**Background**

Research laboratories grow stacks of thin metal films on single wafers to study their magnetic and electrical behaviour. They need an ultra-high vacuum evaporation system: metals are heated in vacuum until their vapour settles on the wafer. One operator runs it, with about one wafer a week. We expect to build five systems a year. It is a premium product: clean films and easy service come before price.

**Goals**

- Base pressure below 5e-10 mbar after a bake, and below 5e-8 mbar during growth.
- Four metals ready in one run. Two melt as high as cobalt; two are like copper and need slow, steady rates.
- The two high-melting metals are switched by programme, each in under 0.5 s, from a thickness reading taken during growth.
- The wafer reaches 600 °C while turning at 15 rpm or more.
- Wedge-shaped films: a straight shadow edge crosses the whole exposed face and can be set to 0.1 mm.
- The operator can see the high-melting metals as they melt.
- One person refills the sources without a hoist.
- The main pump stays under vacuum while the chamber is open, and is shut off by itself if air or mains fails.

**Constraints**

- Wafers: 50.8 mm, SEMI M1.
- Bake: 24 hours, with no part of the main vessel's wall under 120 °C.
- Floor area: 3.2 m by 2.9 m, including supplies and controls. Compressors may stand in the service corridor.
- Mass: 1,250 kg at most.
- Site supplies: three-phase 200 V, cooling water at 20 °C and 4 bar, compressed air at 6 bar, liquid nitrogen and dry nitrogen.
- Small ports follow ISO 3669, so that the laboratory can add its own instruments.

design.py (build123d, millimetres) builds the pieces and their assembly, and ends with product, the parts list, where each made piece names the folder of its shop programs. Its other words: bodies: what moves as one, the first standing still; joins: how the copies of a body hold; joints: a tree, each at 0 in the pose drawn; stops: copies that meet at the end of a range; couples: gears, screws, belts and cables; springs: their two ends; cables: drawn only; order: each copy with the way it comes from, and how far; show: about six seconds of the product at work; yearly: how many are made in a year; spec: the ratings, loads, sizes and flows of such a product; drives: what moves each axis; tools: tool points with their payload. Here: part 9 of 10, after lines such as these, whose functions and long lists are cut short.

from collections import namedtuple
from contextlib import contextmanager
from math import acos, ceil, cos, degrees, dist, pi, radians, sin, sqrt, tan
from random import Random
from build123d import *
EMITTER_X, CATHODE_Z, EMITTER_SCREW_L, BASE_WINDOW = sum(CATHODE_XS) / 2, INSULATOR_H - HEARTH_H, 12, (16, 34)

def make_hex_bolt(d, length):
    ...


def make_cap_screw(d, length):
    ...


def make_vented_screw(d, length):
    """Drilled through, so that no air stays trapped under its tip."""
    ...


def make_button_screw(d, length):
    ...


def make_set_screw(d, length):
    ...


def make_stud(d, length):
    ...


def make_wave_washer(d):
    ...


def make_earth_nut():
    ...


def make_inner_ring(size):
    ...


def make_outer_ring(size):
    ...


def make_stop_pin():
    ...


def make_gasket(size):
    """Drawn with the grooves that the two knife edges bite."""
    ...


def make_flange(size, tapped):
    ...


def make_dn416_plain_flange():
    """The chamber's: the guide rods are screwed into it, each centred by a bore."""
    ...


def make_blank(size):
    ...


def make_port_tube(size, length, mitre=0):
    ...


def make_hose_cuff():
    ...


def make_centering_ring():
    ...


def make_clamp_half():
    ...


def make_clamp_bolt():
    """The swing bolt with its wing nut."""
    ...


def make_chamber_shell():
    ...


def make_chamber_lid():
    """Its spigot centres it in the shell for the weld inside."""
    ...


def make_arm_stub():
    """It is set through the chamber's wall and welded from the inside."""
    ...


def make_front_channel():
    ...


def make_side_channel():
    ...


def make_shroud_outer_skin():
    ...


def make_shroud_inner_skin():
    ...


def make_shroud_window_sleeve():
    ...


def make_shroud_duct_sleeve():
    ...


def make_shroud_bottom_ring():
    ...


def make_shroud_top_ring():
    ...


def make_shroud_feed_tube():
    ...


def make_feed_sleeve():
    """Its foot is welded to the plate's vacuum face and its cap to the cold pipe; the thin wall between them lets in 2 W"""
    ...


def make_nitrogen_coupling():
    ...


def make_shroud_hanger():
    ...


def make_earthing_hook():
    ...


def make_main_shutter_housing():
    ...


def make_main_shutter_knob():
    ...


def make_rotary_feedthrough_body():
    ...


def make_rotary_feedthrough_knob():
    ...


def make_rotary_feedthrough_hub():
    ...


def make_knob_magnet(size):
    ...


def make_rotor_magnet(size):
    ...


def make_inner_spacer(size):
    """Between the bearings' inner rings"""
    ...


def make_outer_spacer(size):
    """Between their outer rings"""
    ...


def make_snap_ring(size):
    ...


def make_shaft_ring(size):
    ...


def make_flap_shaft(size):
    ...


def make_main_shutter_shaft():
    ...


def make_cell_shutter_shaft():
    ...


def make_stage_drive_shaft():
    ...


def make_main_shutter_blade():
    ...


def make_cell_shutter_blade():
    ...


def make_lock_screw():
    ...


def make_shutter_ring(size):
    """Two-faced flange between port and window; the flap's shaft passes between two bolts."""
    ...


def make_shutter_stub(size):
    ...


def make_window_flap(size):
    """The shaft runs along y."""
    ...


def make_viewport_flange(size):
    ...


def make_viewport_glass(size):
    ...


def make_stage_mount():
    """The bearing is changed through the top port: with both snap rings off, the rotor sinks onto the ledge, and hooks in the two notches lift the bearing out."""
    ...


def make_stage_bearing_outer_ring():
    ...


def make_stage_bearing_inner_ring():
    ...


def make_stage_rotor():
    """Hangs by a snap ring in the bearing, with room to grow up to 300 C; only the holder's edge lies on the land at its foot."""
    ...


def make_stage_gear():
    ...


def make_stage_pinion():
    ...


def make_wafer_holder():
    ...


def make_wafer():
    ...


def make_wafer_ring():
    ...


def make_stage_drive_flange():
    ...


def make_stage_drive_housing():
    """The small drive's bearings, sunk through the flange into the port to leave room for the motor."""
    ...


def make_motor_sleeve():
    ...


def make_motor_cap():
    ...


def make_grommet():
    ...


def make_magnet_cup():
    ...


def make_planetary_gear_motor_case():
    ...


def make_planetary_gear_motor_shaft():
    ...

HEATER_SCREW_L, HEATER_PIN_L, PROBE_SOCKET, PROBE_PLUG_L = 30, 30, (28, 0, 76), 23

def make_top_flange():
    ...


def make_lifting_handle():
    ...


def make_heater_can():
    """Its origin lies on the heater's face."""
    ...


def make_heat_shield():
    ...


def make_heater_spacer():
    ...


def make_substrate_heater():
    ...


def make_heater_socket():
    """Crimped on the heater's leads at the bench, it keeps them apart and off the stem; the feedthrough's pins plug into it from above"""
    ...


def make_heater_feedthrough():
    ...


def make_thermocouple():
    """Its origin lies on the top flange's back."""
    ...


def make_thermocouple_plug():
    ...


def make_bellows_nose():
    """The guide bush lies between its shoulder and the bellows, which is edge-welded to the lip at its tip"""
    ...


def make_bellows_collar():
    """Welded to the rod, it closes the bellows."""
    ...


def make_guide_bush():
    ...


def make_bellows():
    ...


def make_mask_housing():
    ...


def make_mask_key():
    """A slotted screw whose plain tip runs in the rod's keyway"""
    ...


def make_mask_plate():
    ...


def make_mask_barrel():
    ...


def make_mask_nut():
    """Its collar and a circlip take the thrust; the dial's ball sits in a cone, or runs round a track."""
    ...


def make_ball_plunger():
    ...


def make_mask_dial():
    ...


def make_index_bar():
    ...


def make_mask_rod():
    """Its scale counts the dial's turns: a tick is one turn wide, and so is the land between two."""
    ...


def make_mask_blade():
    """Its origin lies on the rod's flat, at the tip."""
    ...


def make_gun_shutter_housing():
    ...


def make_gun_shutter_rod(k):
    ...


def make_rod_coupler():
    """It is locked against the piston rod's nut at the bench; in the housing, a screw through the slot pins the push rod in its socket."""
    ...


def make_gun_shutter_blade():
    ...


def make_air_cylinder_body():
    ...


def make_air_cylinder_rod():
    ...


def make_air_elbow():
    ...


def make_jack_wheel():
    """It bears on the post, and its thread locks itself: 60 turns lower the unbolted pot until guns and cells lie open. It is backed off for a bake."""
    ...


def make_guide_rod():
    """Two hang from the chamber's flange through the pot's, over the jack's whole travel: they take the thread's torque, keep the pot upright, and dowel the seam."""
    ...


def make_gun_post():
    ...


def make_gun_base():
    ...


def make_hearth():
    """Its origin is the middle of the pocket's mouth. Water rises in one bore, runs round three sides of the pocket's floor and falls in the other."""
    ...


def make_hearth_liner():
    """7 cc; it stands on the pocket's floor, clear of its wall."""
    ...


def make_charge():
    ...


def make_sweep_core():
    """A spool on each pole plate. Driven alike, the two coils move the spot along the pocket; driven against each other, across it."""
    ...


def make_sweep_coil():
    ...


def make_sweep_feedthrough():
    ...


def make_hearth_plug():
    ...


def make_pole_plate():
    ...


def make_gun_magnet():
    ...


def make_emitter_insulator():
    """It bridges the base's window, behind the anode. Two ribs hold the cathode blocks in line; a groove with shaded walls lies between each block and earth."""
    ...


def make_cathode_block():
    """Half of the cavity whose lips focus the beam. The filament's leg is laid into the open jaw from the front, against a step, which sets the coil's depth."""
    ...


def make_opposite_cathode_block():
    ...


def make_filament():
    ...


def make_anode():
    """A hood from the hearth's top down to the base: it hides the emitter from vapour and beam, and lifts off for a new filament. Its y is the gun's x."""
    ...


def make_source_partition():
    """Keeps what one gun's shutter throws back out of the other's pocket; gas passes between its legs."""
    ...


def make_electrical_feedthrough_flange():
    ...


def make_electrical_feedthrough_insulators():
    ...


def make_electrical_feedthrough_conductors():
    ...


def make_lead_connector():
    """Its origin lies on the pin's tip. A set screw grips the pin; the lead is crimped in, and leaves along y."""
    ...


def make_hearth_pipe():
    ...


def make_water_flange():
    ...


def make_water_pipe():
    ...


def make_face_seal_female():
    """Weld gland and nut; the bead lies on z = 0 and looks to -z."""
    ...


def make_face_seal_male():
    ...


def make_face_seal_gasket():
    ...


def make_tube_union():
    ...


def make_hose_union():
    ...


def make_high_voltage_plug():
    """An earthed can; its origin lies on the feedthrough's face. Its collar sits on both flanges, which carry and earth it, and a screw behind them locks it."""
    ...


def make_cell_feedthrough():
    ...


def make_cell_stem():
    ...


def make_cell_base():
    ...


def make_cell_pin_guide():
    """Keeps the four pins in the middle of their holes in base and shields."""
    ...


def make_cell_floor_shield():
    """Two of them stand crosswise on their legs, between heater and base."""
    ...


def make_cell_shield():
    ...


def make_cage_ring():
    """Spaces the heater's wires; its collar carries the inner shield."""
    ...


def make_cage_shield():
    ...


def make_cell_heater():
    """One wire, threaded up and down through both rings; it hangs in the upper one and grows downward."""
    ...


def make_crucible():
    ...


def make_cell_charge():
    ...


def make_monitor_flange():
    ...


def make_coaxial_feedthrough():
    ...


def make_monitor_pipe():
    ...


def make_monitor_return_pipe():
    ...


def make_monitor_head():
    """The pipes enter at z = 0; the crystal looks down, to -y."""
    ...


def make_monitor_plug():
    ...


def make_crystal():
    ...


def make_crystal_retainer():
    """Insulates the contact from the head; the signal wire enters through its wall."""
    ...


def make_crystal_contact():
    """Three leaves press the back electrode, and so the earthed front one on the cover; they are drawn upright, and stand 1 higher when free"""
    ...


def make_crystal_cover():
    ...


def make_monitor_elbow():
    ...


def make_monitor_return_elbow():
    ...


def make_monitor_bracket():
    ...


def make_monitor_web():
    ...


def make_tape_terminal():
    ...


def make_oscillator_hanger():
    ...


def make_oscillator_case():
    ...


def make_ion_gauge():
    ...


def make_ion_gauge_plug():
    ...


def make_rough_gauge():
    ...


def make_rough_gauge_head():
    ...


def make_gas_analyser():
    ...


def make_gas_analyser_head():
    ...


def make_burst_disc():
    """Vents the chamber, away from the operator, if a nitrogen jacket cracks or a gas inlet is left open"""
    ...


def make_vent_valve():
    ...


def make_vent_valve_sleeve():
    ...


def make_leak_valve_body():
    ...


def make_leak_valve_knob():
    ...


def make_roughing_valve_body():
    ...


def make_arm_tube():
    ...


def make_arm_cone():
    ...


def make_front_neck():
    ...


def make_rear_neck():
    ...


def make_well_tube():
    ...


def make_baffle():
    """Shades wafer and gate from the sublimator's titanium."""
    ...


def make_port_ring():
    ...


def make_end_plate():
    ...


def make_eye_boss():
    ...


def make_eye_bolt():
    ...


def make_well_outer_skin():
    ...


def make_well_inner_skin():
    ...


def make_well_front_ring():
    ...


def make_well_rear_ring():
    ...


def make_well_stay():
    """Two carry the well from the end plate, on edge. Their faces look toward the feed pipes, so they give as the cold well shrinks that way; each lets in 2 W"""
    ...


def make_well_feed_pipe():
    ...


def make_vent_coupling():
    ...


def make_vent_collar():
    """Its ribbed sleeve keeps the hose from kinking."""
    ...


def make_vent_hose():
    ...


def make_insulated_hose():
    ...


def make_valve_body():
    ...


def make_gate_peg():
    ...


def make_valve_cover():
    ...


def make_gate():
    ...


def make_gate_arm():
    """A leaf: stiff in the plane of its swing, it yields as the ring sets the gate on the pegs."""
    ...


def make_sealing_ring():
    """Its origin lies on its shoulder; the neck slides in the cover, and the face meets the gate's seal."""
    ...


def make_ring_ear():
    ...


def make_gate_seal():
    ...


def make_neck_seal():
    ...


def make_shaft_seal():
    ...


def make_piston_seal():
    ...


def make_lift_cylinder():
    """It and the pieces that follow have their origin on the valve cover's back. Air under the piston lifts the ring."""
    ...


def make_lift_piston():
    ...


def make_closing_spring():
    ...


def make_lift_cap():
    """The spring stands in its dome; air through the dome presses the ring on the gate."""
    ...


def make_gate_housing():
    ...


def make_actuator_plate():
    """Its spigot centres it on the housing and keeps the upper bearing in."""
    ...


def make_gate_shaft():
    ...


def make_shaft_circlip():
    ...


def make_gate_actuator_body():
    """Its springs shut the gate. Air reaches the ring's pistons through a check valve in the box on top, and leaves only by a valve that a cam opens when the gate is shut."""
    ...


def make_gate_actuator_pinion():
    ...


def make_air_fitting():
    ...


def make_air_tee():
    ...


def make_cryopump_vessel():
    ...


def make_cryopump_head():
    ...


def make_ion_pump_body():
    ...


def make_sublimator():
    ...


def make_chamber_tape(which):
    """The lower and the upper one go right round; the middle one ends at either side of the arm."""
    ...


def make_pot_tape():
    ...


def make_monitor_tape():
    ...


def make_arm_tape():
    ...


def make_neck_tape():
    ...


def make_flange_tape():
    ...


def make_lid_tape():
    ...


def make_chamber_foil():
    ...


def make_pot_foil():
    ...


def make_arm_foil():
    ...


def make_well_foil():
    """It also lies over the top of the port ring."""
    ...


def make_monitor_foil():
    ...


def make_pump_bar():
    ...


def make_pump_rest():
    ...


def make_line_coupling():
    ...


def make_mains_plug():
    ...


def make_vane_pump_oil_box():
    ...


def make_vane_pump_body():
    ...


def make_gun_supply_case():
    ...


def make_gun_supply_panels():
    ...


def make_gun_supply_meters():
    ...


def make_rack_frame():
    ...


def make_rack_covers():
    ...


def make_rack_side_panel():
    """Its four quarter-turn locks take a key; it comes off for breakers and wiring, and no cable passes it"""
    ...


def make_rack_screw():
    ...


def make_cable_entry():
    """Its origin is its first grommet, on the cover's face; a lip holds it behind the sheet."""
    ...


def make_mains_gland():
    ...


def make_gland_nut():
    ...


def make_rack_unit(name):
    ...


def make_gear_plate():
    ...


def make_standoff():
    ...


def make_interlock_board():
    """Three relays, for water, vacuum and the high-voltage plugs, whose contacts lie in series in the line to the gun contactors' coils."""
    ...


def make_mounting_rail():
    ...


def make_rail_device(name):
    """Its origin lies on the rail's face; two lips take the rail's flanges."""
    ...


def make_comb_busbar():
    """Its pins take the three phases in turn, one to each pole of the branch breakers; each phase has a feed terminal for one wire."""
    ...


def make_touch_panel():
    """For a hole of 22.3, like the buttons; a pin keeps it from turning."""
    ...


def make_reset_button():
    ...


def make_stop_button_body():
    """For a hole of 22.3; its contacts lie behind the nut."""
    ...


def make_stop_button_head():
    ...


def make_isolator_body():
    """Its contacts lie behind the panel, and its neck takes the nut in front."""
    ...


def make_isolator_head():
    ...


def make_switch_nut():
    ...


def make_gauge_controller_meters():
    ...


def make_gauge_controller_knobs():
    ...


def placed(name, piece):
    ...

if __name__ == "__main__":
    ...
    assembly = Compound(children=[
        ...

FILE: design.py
        *placed("CF40 tube 70 long", make_port_tube("CF40", 70)),  # CF40 tube 70 long
        *placed("CF40 tube 99 long", make_port_tube("CF40", 99)),  # CF40 tube 99 long
        *placed("CF16 tube 74 long", make_port_tube("CF16", 74)),  # CF16 tube 74 long
        *placed("CF16 tapped flange", make_flange("CF16", tapped=True)),  # CF16 tapped flange
        *placed("Source partition", make_source_partition()),  # Source partition
        *placed("Gun post", make_gun_post()),  # Gun post
        *placed("Hearth", make_hearth()),  # Hearth
        *placed("Hearth plug", make_hearth_plug()),  # Hearth plug
        *placed("Gun base", make_gun_base()),  # Gun base
        *placed("Hearth pipe", make_hearth_pipe()),  # Hearth pipe
        *placed("Vented screw M4x20", make_vented_screw(4, 20)),  # Vented screw M4x20
        *placed("Emitter insulator", make_emitter_insulator()),  # Emitter insulator
        *placed("Cathode block", make_cathode_block()),  # Cathode block
        *placed("Opposite cathode block", make_opposite_cathode_block()),  # Opposite cathode block
        *placed("Emitter screw", make_vented_screw(3, EMITTER_SCREW_L)),  # Emitter screw
        *placed("Filament screw", make_set_screw(3, 6)),  # Filament screw
        *placed("Pole plate", make_pole_plate()),  # Pole plate
        *placed("Vented screw M5x12", make_vented_screw(5, 12)),  # Vented screw M5x12
        *placed("Sweep core", make_sweep_core()),  # Sweep core
        *placed("Sweep coil", make_sweep_coil()),  # Sweep coil
        *placed("Filament", make_filament()),  # Filament
        *placed("Anode", make_anode()),  # Anode
        *placed("Vented screw M3x8", make_vented_screw(3, 8)),  # Vented screw M3x8
        *placed("Face seal female", make_face_seal_female()),  # Face seal female
        *placed("Gun magnet", make_gun_magnet()),  # Gun magnet
        *placed("Hearth liner", make_hearth_liner()),  # Hearth liner
        *placed("Charge", make_charge()),  # Charge
        *placed("Face seal gasket", make_face_seal_gasket()),  # Face seal gasket
        *placed("CF63 gasket", make_gasket("CF63")),  # CF63 gasket
        *placed("Water flange", make_water_flange()),  # Water flange
        *placed("Water pipe", make_water_pipe()),  # Water pipe
        *placed("Face seal male", make_face_seal_male()),  # Face seal male
        *placed("Hex bolt M8x40", make_hex_bolt(8, 40)),  # Hex bolt M8x40
        *placed("Hose union", make_hose_union()),  # Hose union
        *placed("CF40 gasket", make_gasket("CF40")),  # CF40 gasket
        *placed("Cell stem", make_cell_stem()),  # Cell stem
        *placed("Cell base", make_cell_base()),  # Cell base
        *placed("Cell feedthrough", make_cell_feedthrough()),  # Cell feedthrough
        *placed("Cage shield", make_cage_shield()),  # Cage shield
        *placed("Cell pin guide", make_cell_pin_guide()),  # Cell pin guide
        *placed("Cell floor shield", make_cell_floor_shield()),  # Cell floor shield
        *placed("Cage ring", make_cage_ring()),  # Cage ring
        *placed("Cell heater", make_cell_heater()),  # Cell heater
        *placed("Cell shield", make_cell_shield()),  # Cell shield
        *placed("Crucible", make_crucible()),  # Crucible
        *placed("Cell charge", make_cell_charge()),  # Cell charge
        *placed("Hex bolt M6x25", make_hex_bolt(6, 25)),  # Hex bolt M6x25
        *placed("CF16 gasket", make_gasket("CF16")),  # CF16 gasket
        *placed("Rotary feedthrough body", make_rotary_feedthrough_body()),  # Rotary feedthrough body
        *placed("Rotary feedthrough knob", make_rotary_feedthrough_knob()),  # Rotary feedthrough knob
        *placed("Rotary feedthrough hub", make_rotary_feedthrough_hub()),  # Rotary feedthrough hub
        *placed("Cell shutter shaft", make_cell_shutter_shaft()),  # Cell shutter shaft
        *placed("Cell shutter blade", make_cell_shutter_blade()),  # Cell shutter blade
        *placed("Wave washer M2", make_wave_washer(2)),  # Wave washer M2
        *placed("Vented screw M2x5", make_vented_screw(2, 5)),  # Vented screw M2x5
        *placed("Sweep feedthrough", make_sweep_feedthrough()),  # Sweep feedthrough
        *placed("CF63 blank", make_blank("CF63")),  # CF63 blank
        *placed("Electrical feedthrough flange", make_electrical_feedthrough_flange()),  # Electrical feedthrough flange
        *placed("Electrical feedthrough insulators", make_electrical_feedthrough_insulators()),  # Electrical feedthrough insulators
        *placed("Electrical feedthrough conductors", make_electrical_feedthrough_conductors()),  # Electrical feedthrough conductors
        *placed("Lead connector", make_lead_connector()),  # Lead connector
        *placed("Set screw M3x3", make_set_screw(3, 3)),  # Set screw M3x3
        *placed("Jack wheel", make_jack_wheel()),  # Jack wheel
        *placed("DN416 gasket", make_gasket("DN416")),  # DN416 gasket
        *placed("Chamber shell", make_chamber_shell()),  # Chamber shell
        *placed("DN416 plain flange", make_dn416_plain_flange()),  # DN416 plain flange
        *placed("Arm stub", make_arm_stub()),  # Arm stub
        *placed("DN400 plain flange", make_flange("DN400", tapped=False)),  # DN400 plain flange
        *placed("Front channel", make_front_channel()),  # Front channel
        *placed("Side channel", make_side_channel()),  # Side channel
        *placed("CF100 tube 82 long", make_port_tube("CF100", 82)),  # CF100 tube 82 long
        *placed("CF100 tapped flange", make_flange("CF100", tapped=True)),  # CF100 tapped flange
        *placed("CF63 tube 160 mitre 35", make_port_tube("CF63", 160, 35)),  # CF63 tube 160 mitre 35
        *placed("CF63 tube 111 mitre 45", make_port_tube("CF63", 111, 45)),  # CF63 tube 111 mitre 45
        *placed("CF40 tube 199 long", make_port_tube("CF40", 199)),  # CF40 tube 199 long
        *placed("CF40 tube 43 long", make_port_tube("CF40", 43)),  # CF40 tube 43 long
        *placed("CF16 tube 33 long", make_port_tube("CF16", 33)),  # CF16 tube 33 long
        *placed("CF40 tube 137 long", make_port_tube("CF40", 137)),  # CF40 tube 137 long
        *placed("Chamber lid", make_chamber_lid()),  # Chamber lid
        *placed("CF160 tube 57 long", make_port_tube("CF160", 57)),  # CF160 tube 57 long
        *placed("CF160 tapped flange", make_flange("CF160", tapped=True)),  # CF160 tapped flange
        *placed("Feed sleeve", make_feed_sleeve()),  # Feed sleeve
        *placed("Shroud hanger", make_shroud_hanger()),  # Shroud hanger
        *placed("Shroud bottom ring", make_shroud_bottom_ring()),  # Shroud bottom ring
        *placed("Shroud inner skin", make_shroud_inner_skin()),  # Shroud inner skin
        *placed("Shroud outer skin", make_shroud_outer_skin()),  # Shroud outer skin
        *placed("Shroud window sleeve", make_shroud_window_sleeve()),  # Shroud window sleeve
        *placed("Shroud duct sleeve", make_shroud_duct_sleeve()),  # Shroud duct sleeve
        *placed("Shroud top ring", make_shroud_top_ring()),  # Shroud top ring
        *placed("Shroud feed tube", make_shroud_feed_tube()),  # Shroud feed tube
        *placed("Stage mount", make_stage_mount()),  # Stage mount
        *placed("Stop pin", make_stop_pin()),  # Stop pin
        *placed("Stage rotor", make_stage_rotor()),  # Stage rotor
        *placed("Vented screw M6x20", make_vented_screw(6, 20)),  # Vented screw M6x20
        *placed("Stage bearing inner ring", make_stage_bearing_inner_ring()),  # Stage bearing inner ring
        *placed("Stage bearing outer ring", make_stage_bearing_outer_ring()),  # Stage bearing outer ring
        *placed("Stage snap ring", make_snap_ring("Stage")),  # Stage snap ring
        *placed("Stage shaft ring", make_shaft_ring("Stage")),  # Stage shaft ring
        *placed("Stage gear", make_stage_gear()),  # Stage gear
        *placed("Set screw M3x6", make_set_screw(3, 6)),  # Set screw M3x6
        *placed("Stage drive flange", make_stage_drive_flange()),  # Stage drive flange
        *placed("Stage drive housing", make_stage_drive_housing()),  # Stage drive housing
        *placed("Stage drive shaft", make_stage_drive_shaft()),  # Stage drive shaft
        *placed("Small shaft ring", make_shaft_ring("Small")),  # Small shaft ring
        *placed("Bearing 685 inner ring", make_inner_ring("685")),  # Bearing 685 inner ring
        *placed("Bearing 685 outer ring", make_outer_ring("685")),  # Bearing 685 outer ring
        *placed("Small inner spacer", make_inner_spacer("Small")),  # Small inner spacer
        *placed("Small outer spacer", make_outer_spacer("Small")),  # Small outer spacer
        *placed("Small rotor magnet", make_rotor_magnet("Small")),  # Small rotor magnet
        *placed("Small snap ring", make_snap_ring("Small")),  # Small snap ring
        *placed("Stage pinion", make_stage_pinion()),  # Stage pinion
        *placed("Motor sleeve", make_motor_sleeve()),  # Motor sleeve
        *placed("Planetary gear motor case", make_planetary_gear_motor_case()),  # Planetary gear motor case
        *placed("Planetary gear motor shaft", make_planetary_gear_motor_shaft()),  # Planetary gear motor shaft
        *placed("Cap screw M2.5x5", make_cap_screw(2.5, 5)),  # Cap screw M2.5x5
        *placed("Magnet cup", make_magnet_cup()),  # Magnet cup
        *placed("Small knob magnet", make_knob_magnet("Small")),  # Small knob magnet
        *placed("Motor cap", make_motor_cap()),  # Motor cap
        *placed("Grommet", make_grommet()),  # Grommet
        *placed("Mask housing", make_mask_housing()),  # Mask housing
        *placed("Bellows nose", make_bellows_nose()),  # Bellows nose
        *placed("Guide bush", make_guide_bush()),  # Guide bush
        *placed("Bellows", make_bellows()),  # Bellows
        *placed("Mask rod", make_mask_rod()),  # Mask rod
        *placed("Bellows collar", make_bellows_collar()),  # Bellows collar
        *placed("Mask key", make_mask_key()),  # Mask key
        *placed("Mask plate", make_mask_plate()),  # Mask plate
        *placed("Mask barrel", make_mask_barrel()),  # Mask barrel
        *placed("Bearing 6802 inner ring", make_inner_ring("6802")),  # Bearing 6802 inner ring
        *placed("Bearing 6802 outer ring", make_outer_ring("6802")),  # Bearing 6802 outer ring
        *placed("Mask nut", make_mask_nut()),  # Mask nut
        *placed("Shaft circlip", make_shaft_circlip()),  # Shaft circlip
        *placed("Mask dial", make_mask_dial()),  # Mask dial
        *placed("Ball plunger", make_ball_plunger()),  # Ball plunger
        *placed("Index bar", make_index_bar()),  # Index bar
        *placed("Cap screw M3x8", make_cap_screw(3, 8)),  # Cap screw M3x8
        *placed("Mask blade", make_mask_blade()),  # Mask blade
        *placed("Wave washer M3", make_wave_washer(3)),  # Wave washer M3
        *placed("Main shutter housing", make_main_shutter_housing()),  # Main shutter housing
        *placed("Main shutter shaft", make_main_shutter_shaft()),  # Main shutter shaft
        *placed("Large shaft ring", make_shaft_ring("Large")),  # Large shaft ring
        *placed("Bearing 608 inner ring", make_inner_ring("608")),  # Bearing 608 inner ring
        *placed("Bearing 608 outer ring", make_outer_ring("608")),  # Bearing 608 outer ring
        *placed("Large inner spacer", make_inner_spacer("Large")),  # Large inner spacer
        *placed("Large outer spacer", make_outer_spacer("Large")),  # Large outer spacer
        *placed("Large rotor magnet", make_rotor_magnet("Large")),  # Large rotor magnet
        *placed("Large snap ring", make_snap_ring("Large")),  # Large snap ring
        *placed("Main shutter knob", make_main_shutter_knob()),  # Main shutter knob
        *placed("Large knob magnet", make_knob_magnet("Large")),  # Large knob magnet
        *placed("Button screw M5x6", make_button_screw(5, 6)),  # Button screw M5x6
        *placed("Lock screw", make_lock_screw()),  # Lock screw
        *placed("Main shutter blade", make_main_shutter_blade()),  # Main shutter blade
        *placed("Gun shutter housing", make_gun_shutter_housing()),  # Gun shutter housing
        *placed("Long gun shutter rod", make_gun_shutter_rod(0)),  # Long gun shutter rod
        *placed("Air cylinder body", make_air_cylinder_body()),  # Air cylinder body
        *placed("Air cylinder rod", make_air_cylinder_rod()),  # Air cylinder rod
        *placed("Rod coupler", make_rod_coupler()),  # Rod coupler
        *placed("Air elbow", make_air_elbow()),  # Air elbow
        *placed("Gun shutter blade", make_gun_shutter_blade()),  # Gun shutter blade
        *placed("Short gun shutter rod", make_gun_shutter_rod(1)),  # Short gun shutter rod
        *placed("Guide rod", make_guide_rod()),  # Guide rod
        *placed("Hex bolt M12x55", make_hex_bolt(12, 55)),  # Hex bolt M12x55
        *placed("High voltage plug", make_high_voltage_plug()),  # High voltage plug
        *placed("CF63 shutter ring", make_shutter_ring("CF63")),  # CF63 shutter ring
        *placed("CF63 shutter stub", make_shutter_stub("CF63")),  # CF63 shutter stub
        *placed("CF63 flap shaft", make_flap_shaft("CF63")),  # CF63 flap shaft
        *placed("CF63 window flap", make_window_flap("CF63")),  # CF63 window flap
        *placed("CF63 viewport flange", make_viewport_flange("CF63")),  # CF63 viewport flange
        *placed("CF63 viewport glass", make_viewport_glass("CF63")),  # CF63 viewport glass
        *placed("Hex bolt M8x60", make_hex_bolt(8, 60)),  # Hex bolt M8x60
        *placed("CF100 gasket", make_gasket("CF100")),  # CF100 gasket
        *placed("CF100 shutter ring", make_shutter_ring("CF100")),  # CF100 shutter ring
        *placed("CF100 shutter stub", make_shutter_stub("CF100")),  # CF100 shutter stub
        *placed("CF100 flap shaft", make_flap_shaft("CF100")),  # CF100 flap shaft
        *placed("CF100 window flap", make_window_flap("CF100")),  # CF100 window flap
        *placed("CF100 viewport flange", make_viewport_flange("CF100")),  # CF100 viewport flange
        *placed("CF100 viewport glass", make_viewport_glass("CF100")),  # CF100 viewport glass
        *placed("Earthing hook", make_earthing_hook()),  # Earthing hook
        *placed("Cap screw M6x14", make_cap_screw(6, 14)),  # Cap screw M6x14
        *placed("Earth nut", make_earth_nut()),  # Earth nut
        *placed("CF40 plain flange", make_flange("CF40", tapped=False)),  # CF40 plain flange
        *placed("Ion gauge", make_ion_gauge()),  # Ion gauge
        *placed("Ion gauge plug", make_ion_gauge_plug()),  # Ion gauge plug
        *placed("Gas analyser", make_gas_analyser()),  # Gas analyser
        *placed("Gas analyser head", make_gas_analyser_head()),  # Gas analyser head
        *placed("Rough gauge", make_rough_gauge()),  # Rough gauge
        *placed("Rough gauge head", make_rough_gauge_head()),  # Rough gauge head
        *placed("Vent valve", make_vent_valve()),  # Vent valve
        *placed("Vent valve sleeve", make_vent_valve_sleeve()),  # Vent valve sleeve
        *placed("Nitrogen coupling", make_nitrogen_coupling()),  # Nitrogen coupling
        *placed("CF40 blank", make_blank("CF40")),  # CF40 blank
        *placed("Burst disc", make_burst_disc()),  # Burst disc
        *placed("CF40 tube 398 long", make_port_tube("CF40", 398)),  # CF40 tube 398 long
        *placed("Monitor bracket", make_monitor_bracket()),  # Monitor bracket
        *placed("Monitor web", make_monitor_web()),  # Monitor web
        *placed("Tape terminal", make_tape_terminal()),  # Tape terminal
        *placed("Monitor flange", make_monitor_flange()),  # Monitor flange
        *placed("Coaxial feedthrough", make_coaxial_feedthrough()),  # Coaxial feedthrough
        *placed("Monitor pipe", make_monitor_pipe()),  # Monitor pipe
        *placed("Monitor return pipe", make_monitor_return_pipe()),  # Monitor return pipe
        *placed("Monitor head", make_monitor_head()),  # Monitor head
        *placed("Monitor plug", make_monitor_plug()),  # Monitor plug
        *placed("Crystal retainer", make_crystal_retainer()),  # Crystal retainer
        *placed("Crystal contact", make_crystal_contact()),  # Crystal contact
        *placed("Crystal", make_crystal()),  # Crystal
        *placed("Crystal cover", make_crystal_cover()),  # Crystal cover
        *placed("Oscillator hanger", make_oscillator_hanger()),  # Oscillator hanger
        *placed("Oscillator case", make_oscillator_case()),  # Oscillator case
        *placed("Tube union", make_tube_union()),  # Tube union
        *placed("Monitor elbow", make_monitor_elbow()),  # Monitor elbow
        *placed("Monitor return elbow", make_monitor_return_elbow()),  # Monitor return elbow
        *placed("Arm tube", make_arm_tube()),  # Arm tube
        *placed("DN400 tapped flange", make_flange("DN400", tapped=True)),  # DN400 tapped flange
        *placed("Arm cone", make_arm_cone()),  # Arm cone
        *placed("Front neck", make_front_neck()),  # Front neck
        *placed("Baffle", make_baffle()),  # Baffle
        *placed("DN320 plain flange", make_flange("DN320", tapped=False)),  # DN320 plain flange
        *placed("CF160 tube 143 long", make_port_tube("CF160", 143)),  # CF160 tube 143 long
        *placed("Eye boss", make_eye_boss()),  # Eye boss
        *placed("DN320 gasket", make_gasket("DN320")),  # DN320 gasket
        *placed("Port ring", make_port_ring()),  # Port ring
        *placed("Sublimator", make_sublimator()),  # Sublimator
        *placed("Roughing valve body", make_roughing_valve_body()),  # Roughing valve body
        *placed("Rear neck", make_rear_neck()),  # Rear neck
        *placed("DN320 tapped flange", make_flange("DN320", tapped=True)),  # DN320 tapped flange
        *placed("CF40 tube 186 long", make_port_tube("CF40", 186)),  # CF40 tube 186 long
        *placed("Leak valve body", make_leak_valve_body()),  # Leak valve body
        *placed("Leak valve knob", make_leak_valve_knob()),  # Leak valve knob
        *placed("Well tube", make_well_tube()),  # Well tube
        *placed("Hex bolt M12x110", make_hex_bolt(12, 110)),  # Hex bolt M12x110
        *placed("Eye bolt", make_eye_bolt()),  # Eye bolt
        *placed("DN400 gasket", make_gasket("DN400")),  # DN400 gasket
        *placed("Well front ring", make_well_front_ring()),  # Well front ring
        *placed("Well inner skin", make_well_inner_skin()),  # Well inner skin
        *placed("Well outer skin", make_well_outer_skin()),  # Well outer skin
        *placed("Well rear ring", make_well_rear_ring()),  # Well rear ring
        *placed("Well stay", make_well_stay()),  # Well stay
        *placed("End plate", make_end_plate()),  # End plate
        *placed("Well feed pipe", make_well_feed_pipe()),  # Well feed pipe
        *placed("CF200 tube 87 long", make_port_tube("CF200", 87)),  # CF200 tube 87 long
        *placed("Valve body", make_valve_body()),  # Valve body
        *placed("Gate peg", make_gate_peg()),  # Gate peg
        *placed("DN420 gasket", make_gasket("DN420")),  # DN420 gasket
        *placed("Valve cover", make_valve_cover()),  # Valve cover
        *placed("CF200 tube 47 long", make_port_tube("CF200", 47)),  # CF200 tube 47 long
        *placed("CF200 tapped flange", make_flange("CF200", tapped=True)),  # CF200 tapped flange
        *placed("Shaft seal", make_shaft_seal()),  # Shaft seal
        *placed("Lift cylinder", make_lift_cylinder()),  # Lift cylinder
        *placed("Lift piston", make_lift_piston()),  # Lift piston
        *placed("Piston seal", make_piston_seal()),  # Piston seal
        *placed("Closing spring", make_closing_spring()),  # Closing spring
        *placed("Lift cap", make_lift_cap()),  # Lift cap
        *placed("Air tee", make_air_tee()),  # Air tee
        *placed("Air fitting", make_air_fitting()),  # Air fitting
        *placed("Gate housing", make_gate_housing()),  # Gate housing
        *placed("Bearing 6002 inner ring", make_inner_ring("6002")),  # Bearing 6002 inner ring
        *placed("Bearing 6002 outer ring", make_outer_ring("6002")),  # Bearing 6002 outer ring
        *placed("Gate shaft", make_gate_shaft()),  # Gate shaft
        *placed("Actuator plate", make_actuator_plate()),  # Actuator plate
        *placed("Gate actuator body", make_gate_actuator_body()),  # Gate actuator body
        *placed("Gate actuator pinion", make_gate_actuator_pinion()),  # Gate actuator pinion
        *placed("Sealing ring", make_sealing_ring()),  # Sealing ring
        *placed("Ring ear", make_ring_ear()),  # Ring ear
        *placed("Neck seal", make_neck_seal()),  # Neck seal
        *placed("Gate", make_gate()),  # Gate
        *placed("Gate seal", make_gate_seal()),  # Gate seal
        *placed("Gate arm", make_gate_arm()),  # Gate arm
        *placed("Wave washer M5", make_wave_washer(5)),  # Wave washer M5
        *placed("CF160 gasket", make_gasket("CF160")),  # CF160 gasket
        *placed("Ion pump body", make_ion_pump_body()),  # Ion pump body
        *placed("Stud M12x240", make_stud(12, 240)),  # Stud M12x240
        *placed("Pump bar", make_pump_bar()),  # Pump bar
        *placed("Pump rest", make_pump_rest()),  # Pump rest
        *placed("CF200 gasket", make_gasket("CF200")),  # CF200 gasket
        *placed("Cryopump vessel", make_cryopump_vessel()),  # Cryopump vessel
        *placed("Cryopump head", make_cryopump_head()),  # Cryopump head
        *placed("Vent coupling", make_vent_coupling()),  # Vent coupling
        *placed("Vent collar", make_vent_collar()),  # Vent collar
        *placed("Vent hose", make_vent_hose()),  # Vent hose
        *placed("Insulated hose", make_insulated_hose()),  # Insulated hose
        *placed("Wafer holder", make_wafer_holder()),  # Wafer holder
        *placed("Wafer", make_wafer()),  # Wafer
        *placed("Wafer ring", make_wafer_ring()),  # Wafer ring
        *placed("Top flange", make_top_flange()),  # Top flange
        *placed("CF16 tube 235 long", make_port_tube("CF16", 235)),  # CF16 tube 235 long
        *placed("Heater can", make_heater_can()),  # Heater can
        *placed("Lifting handle", make_lifting_handle()),  # Lifting handle
        *placed("Thermocouple", make_thermocouple()),  # Thermocouple
        *placed("Thermocouple plug", make_thermocouple_plug()),  # Thermocouple plug
        *placed("Heater spacer", make_heater_spacer()),  # Heater spacer
        *placed("Heat shield", make_heat_shield()),  # Heat shield
        *placed("Substrate heater", make_substrate_heater()),  # Substrate heater
        *placed("Heater socket", make_heater_socket()),  # Heater socket
        *placed("Heater screw", make_cap_screw(3, HEATER_SCREW_L)),  # Heater screw
        *placed("Heater feedthrough", make_heater_feedthrough()),  # Heater feedthrough
        *placed("Lower chamber tape", make_chamber_tape("Lower")),  # Lower chamber tape
        *placed("Middle chamber tape", make_chamber_tape("Middle")),  # Middle chamber tape
        *placed("Upper chamber tape", make_chamber_tape("Upper")),  # Upper chamber tape
        *placed("Arm tape", make_arm_tape()),  # Arm tape
        *placed("Neck tape", make_neck_tape()),  # Neck tape
        *placed("Flange tape", make_flange_tape()),  # Flange tape
        *placed("Pot tape", make_pot_tape()),  # Pot tape
        *placed("Lid tape", make_lid_tape()),  # Lid tape
        *placed("Monitor tape", make_monitor_tape()),  # Monitor tape
        *placed("Chamber foil", make_chamber_foil()),  # Chamber foil
        *placed("Pot foil", make_pot_foil()),  # Pot foil
        *placed("Arm foil", make_arm_foil()),  # Arm foil
        *placed("Well foil", make_well_foil()),  # Well foil
        *placed("Monitor foil", make_monitor_foil()),  # Monitor foil
        *placed("Vane pump body", make_vane_pump_body()),  # Vane pump body
        *placed("Vane pump oil box", make_vane_pump_oil_box()),  # Vane pump oil box
        *placed("Centering ring", make_centering_ring()),  # Centering ring
        *placed("Hose cuff", make_hose_cuff()),  # Hose cuff
        *placed("Clamp half", make_clamp_half()),  # Clamp half
        *placed("Clamp bolt", make_clamp_bolt()),  # Clamp bolt
        *placed("Gun supply case", make_gun_supply_case()),  # Gun supply case
        *placed("Gun supply panels", make_gun_supply_panels()),  # Gun supply panels
        *placed("Gun supply meters", make_gun_supply_meters()),  # Gun supply meters
        *placed("Rack frame", make_rack_frame()),  # Rack frame
        *placed("Gear plate", make_gear_plate()),  # Gear plate
        *placed("Standoff", make_standoff()),  # Standoff
        *placed("Interlock board", make_interlock_board()),  # Interlock board
        *placed("Mounting rail", make_mounting_rail()),  # Mounting rail
        *placed("End clip", make_rail_device("End clip")),  # End clip
        *placed("Main breaker", make_rail_device("Main breaker")),  # Main breaker
        *placed("Load breaker", make_rail_device("Load breaker")),  # Load breaker
        *placed("Control breaker", make_rail_device("Control breaker")),  # Control breaker
        *placed("Contactor", make_rail_device("Contactor")),  # Contactor
        *placed("Control supply", make_rail_device("Control supply")),  # Control supply
        *placed("Safety relay", make_rail_device("Safety relay")),  # Safety relay
        *placed("Controller", make_rail_device("Controller")),  # Controller
        *placed("Terminal strip", make_rail_device("Terminal strip")),  # Terminal strip
        *placed("Earth terminal strip", make_rail_device("Earth terminal strip")),  # Earth terminal strip
        *placed("Signal terminal strip", make_rail_device("Signal terminal strip")),  # Signal terminal strip
        *placed("Comb busbar", make_comb_busbar()),  # Comb busbar
        *placed("Rack screw", make_rack_screw()),  # Rack screw
        *placed("Gauge controller", make_rack_unit("Gauge controller")),  # Gauge controller
        *placed("Gauge controller meters", make_gauge_controller_meters()),  # Gauge controller meters
        *placed("Gauge controller knobs", make_gauge_controller_knobs()),  # Gauge controller knobs
        *placed("Thickness controller", make_rack_unit("Thickness controller")),  # Thickness controller
        *placed("Heater supply", make_rack_unit("Heater supply")),  # Heater supply
        *placed("Operator panel", make_rack_unit("Operator panel")),  # Operator panel
        *placed("Stop button body", make_stop_button_body()),  # Stop button body
        *placed("Stop button head", make_stop_button_head()),  # Stop button head
        *placed("Reset button", make_reset_button()),  # Reset button
        *placed("Touch panel", make_touch_panel()),  # Touch panel
        *placed("Switch nut", make_switch_nut()),  # Switch nut
        *placed("Isolator body", make_isolator_body()),  # Isolator body
        *placed("Isolator head", make_isolator_head()),  # Isolator head
        *placed("Cell supply", make_rack_unit("Cell supply")),  # Cell supply
        *placed("Sublimator supply", make_rack_unit("Sublimator supply")),  # Sublimator supply
        *placed("Rack covers", make_rack_covers()),  # Rack covers
        *placed("Mains gland", make_mains_gland()),  # Mains gland
        *placed("Gland nut", make_gland_nut()),  # Gland nut
        *placed("Cable entry", make_cable_entry()),  # Cable entry
        *placed("Rack side panel", make_rack_side_panel()),  # Rack side panel
        *placed("Mains plug", make_mains_plug()),  # Mains plug
        *placed("Line coupling", make_line_coupling()),  # Line coupling
    ])

product = {
    "name": "Ultra-high vacuum evaporation system",
    "yearly": 5,
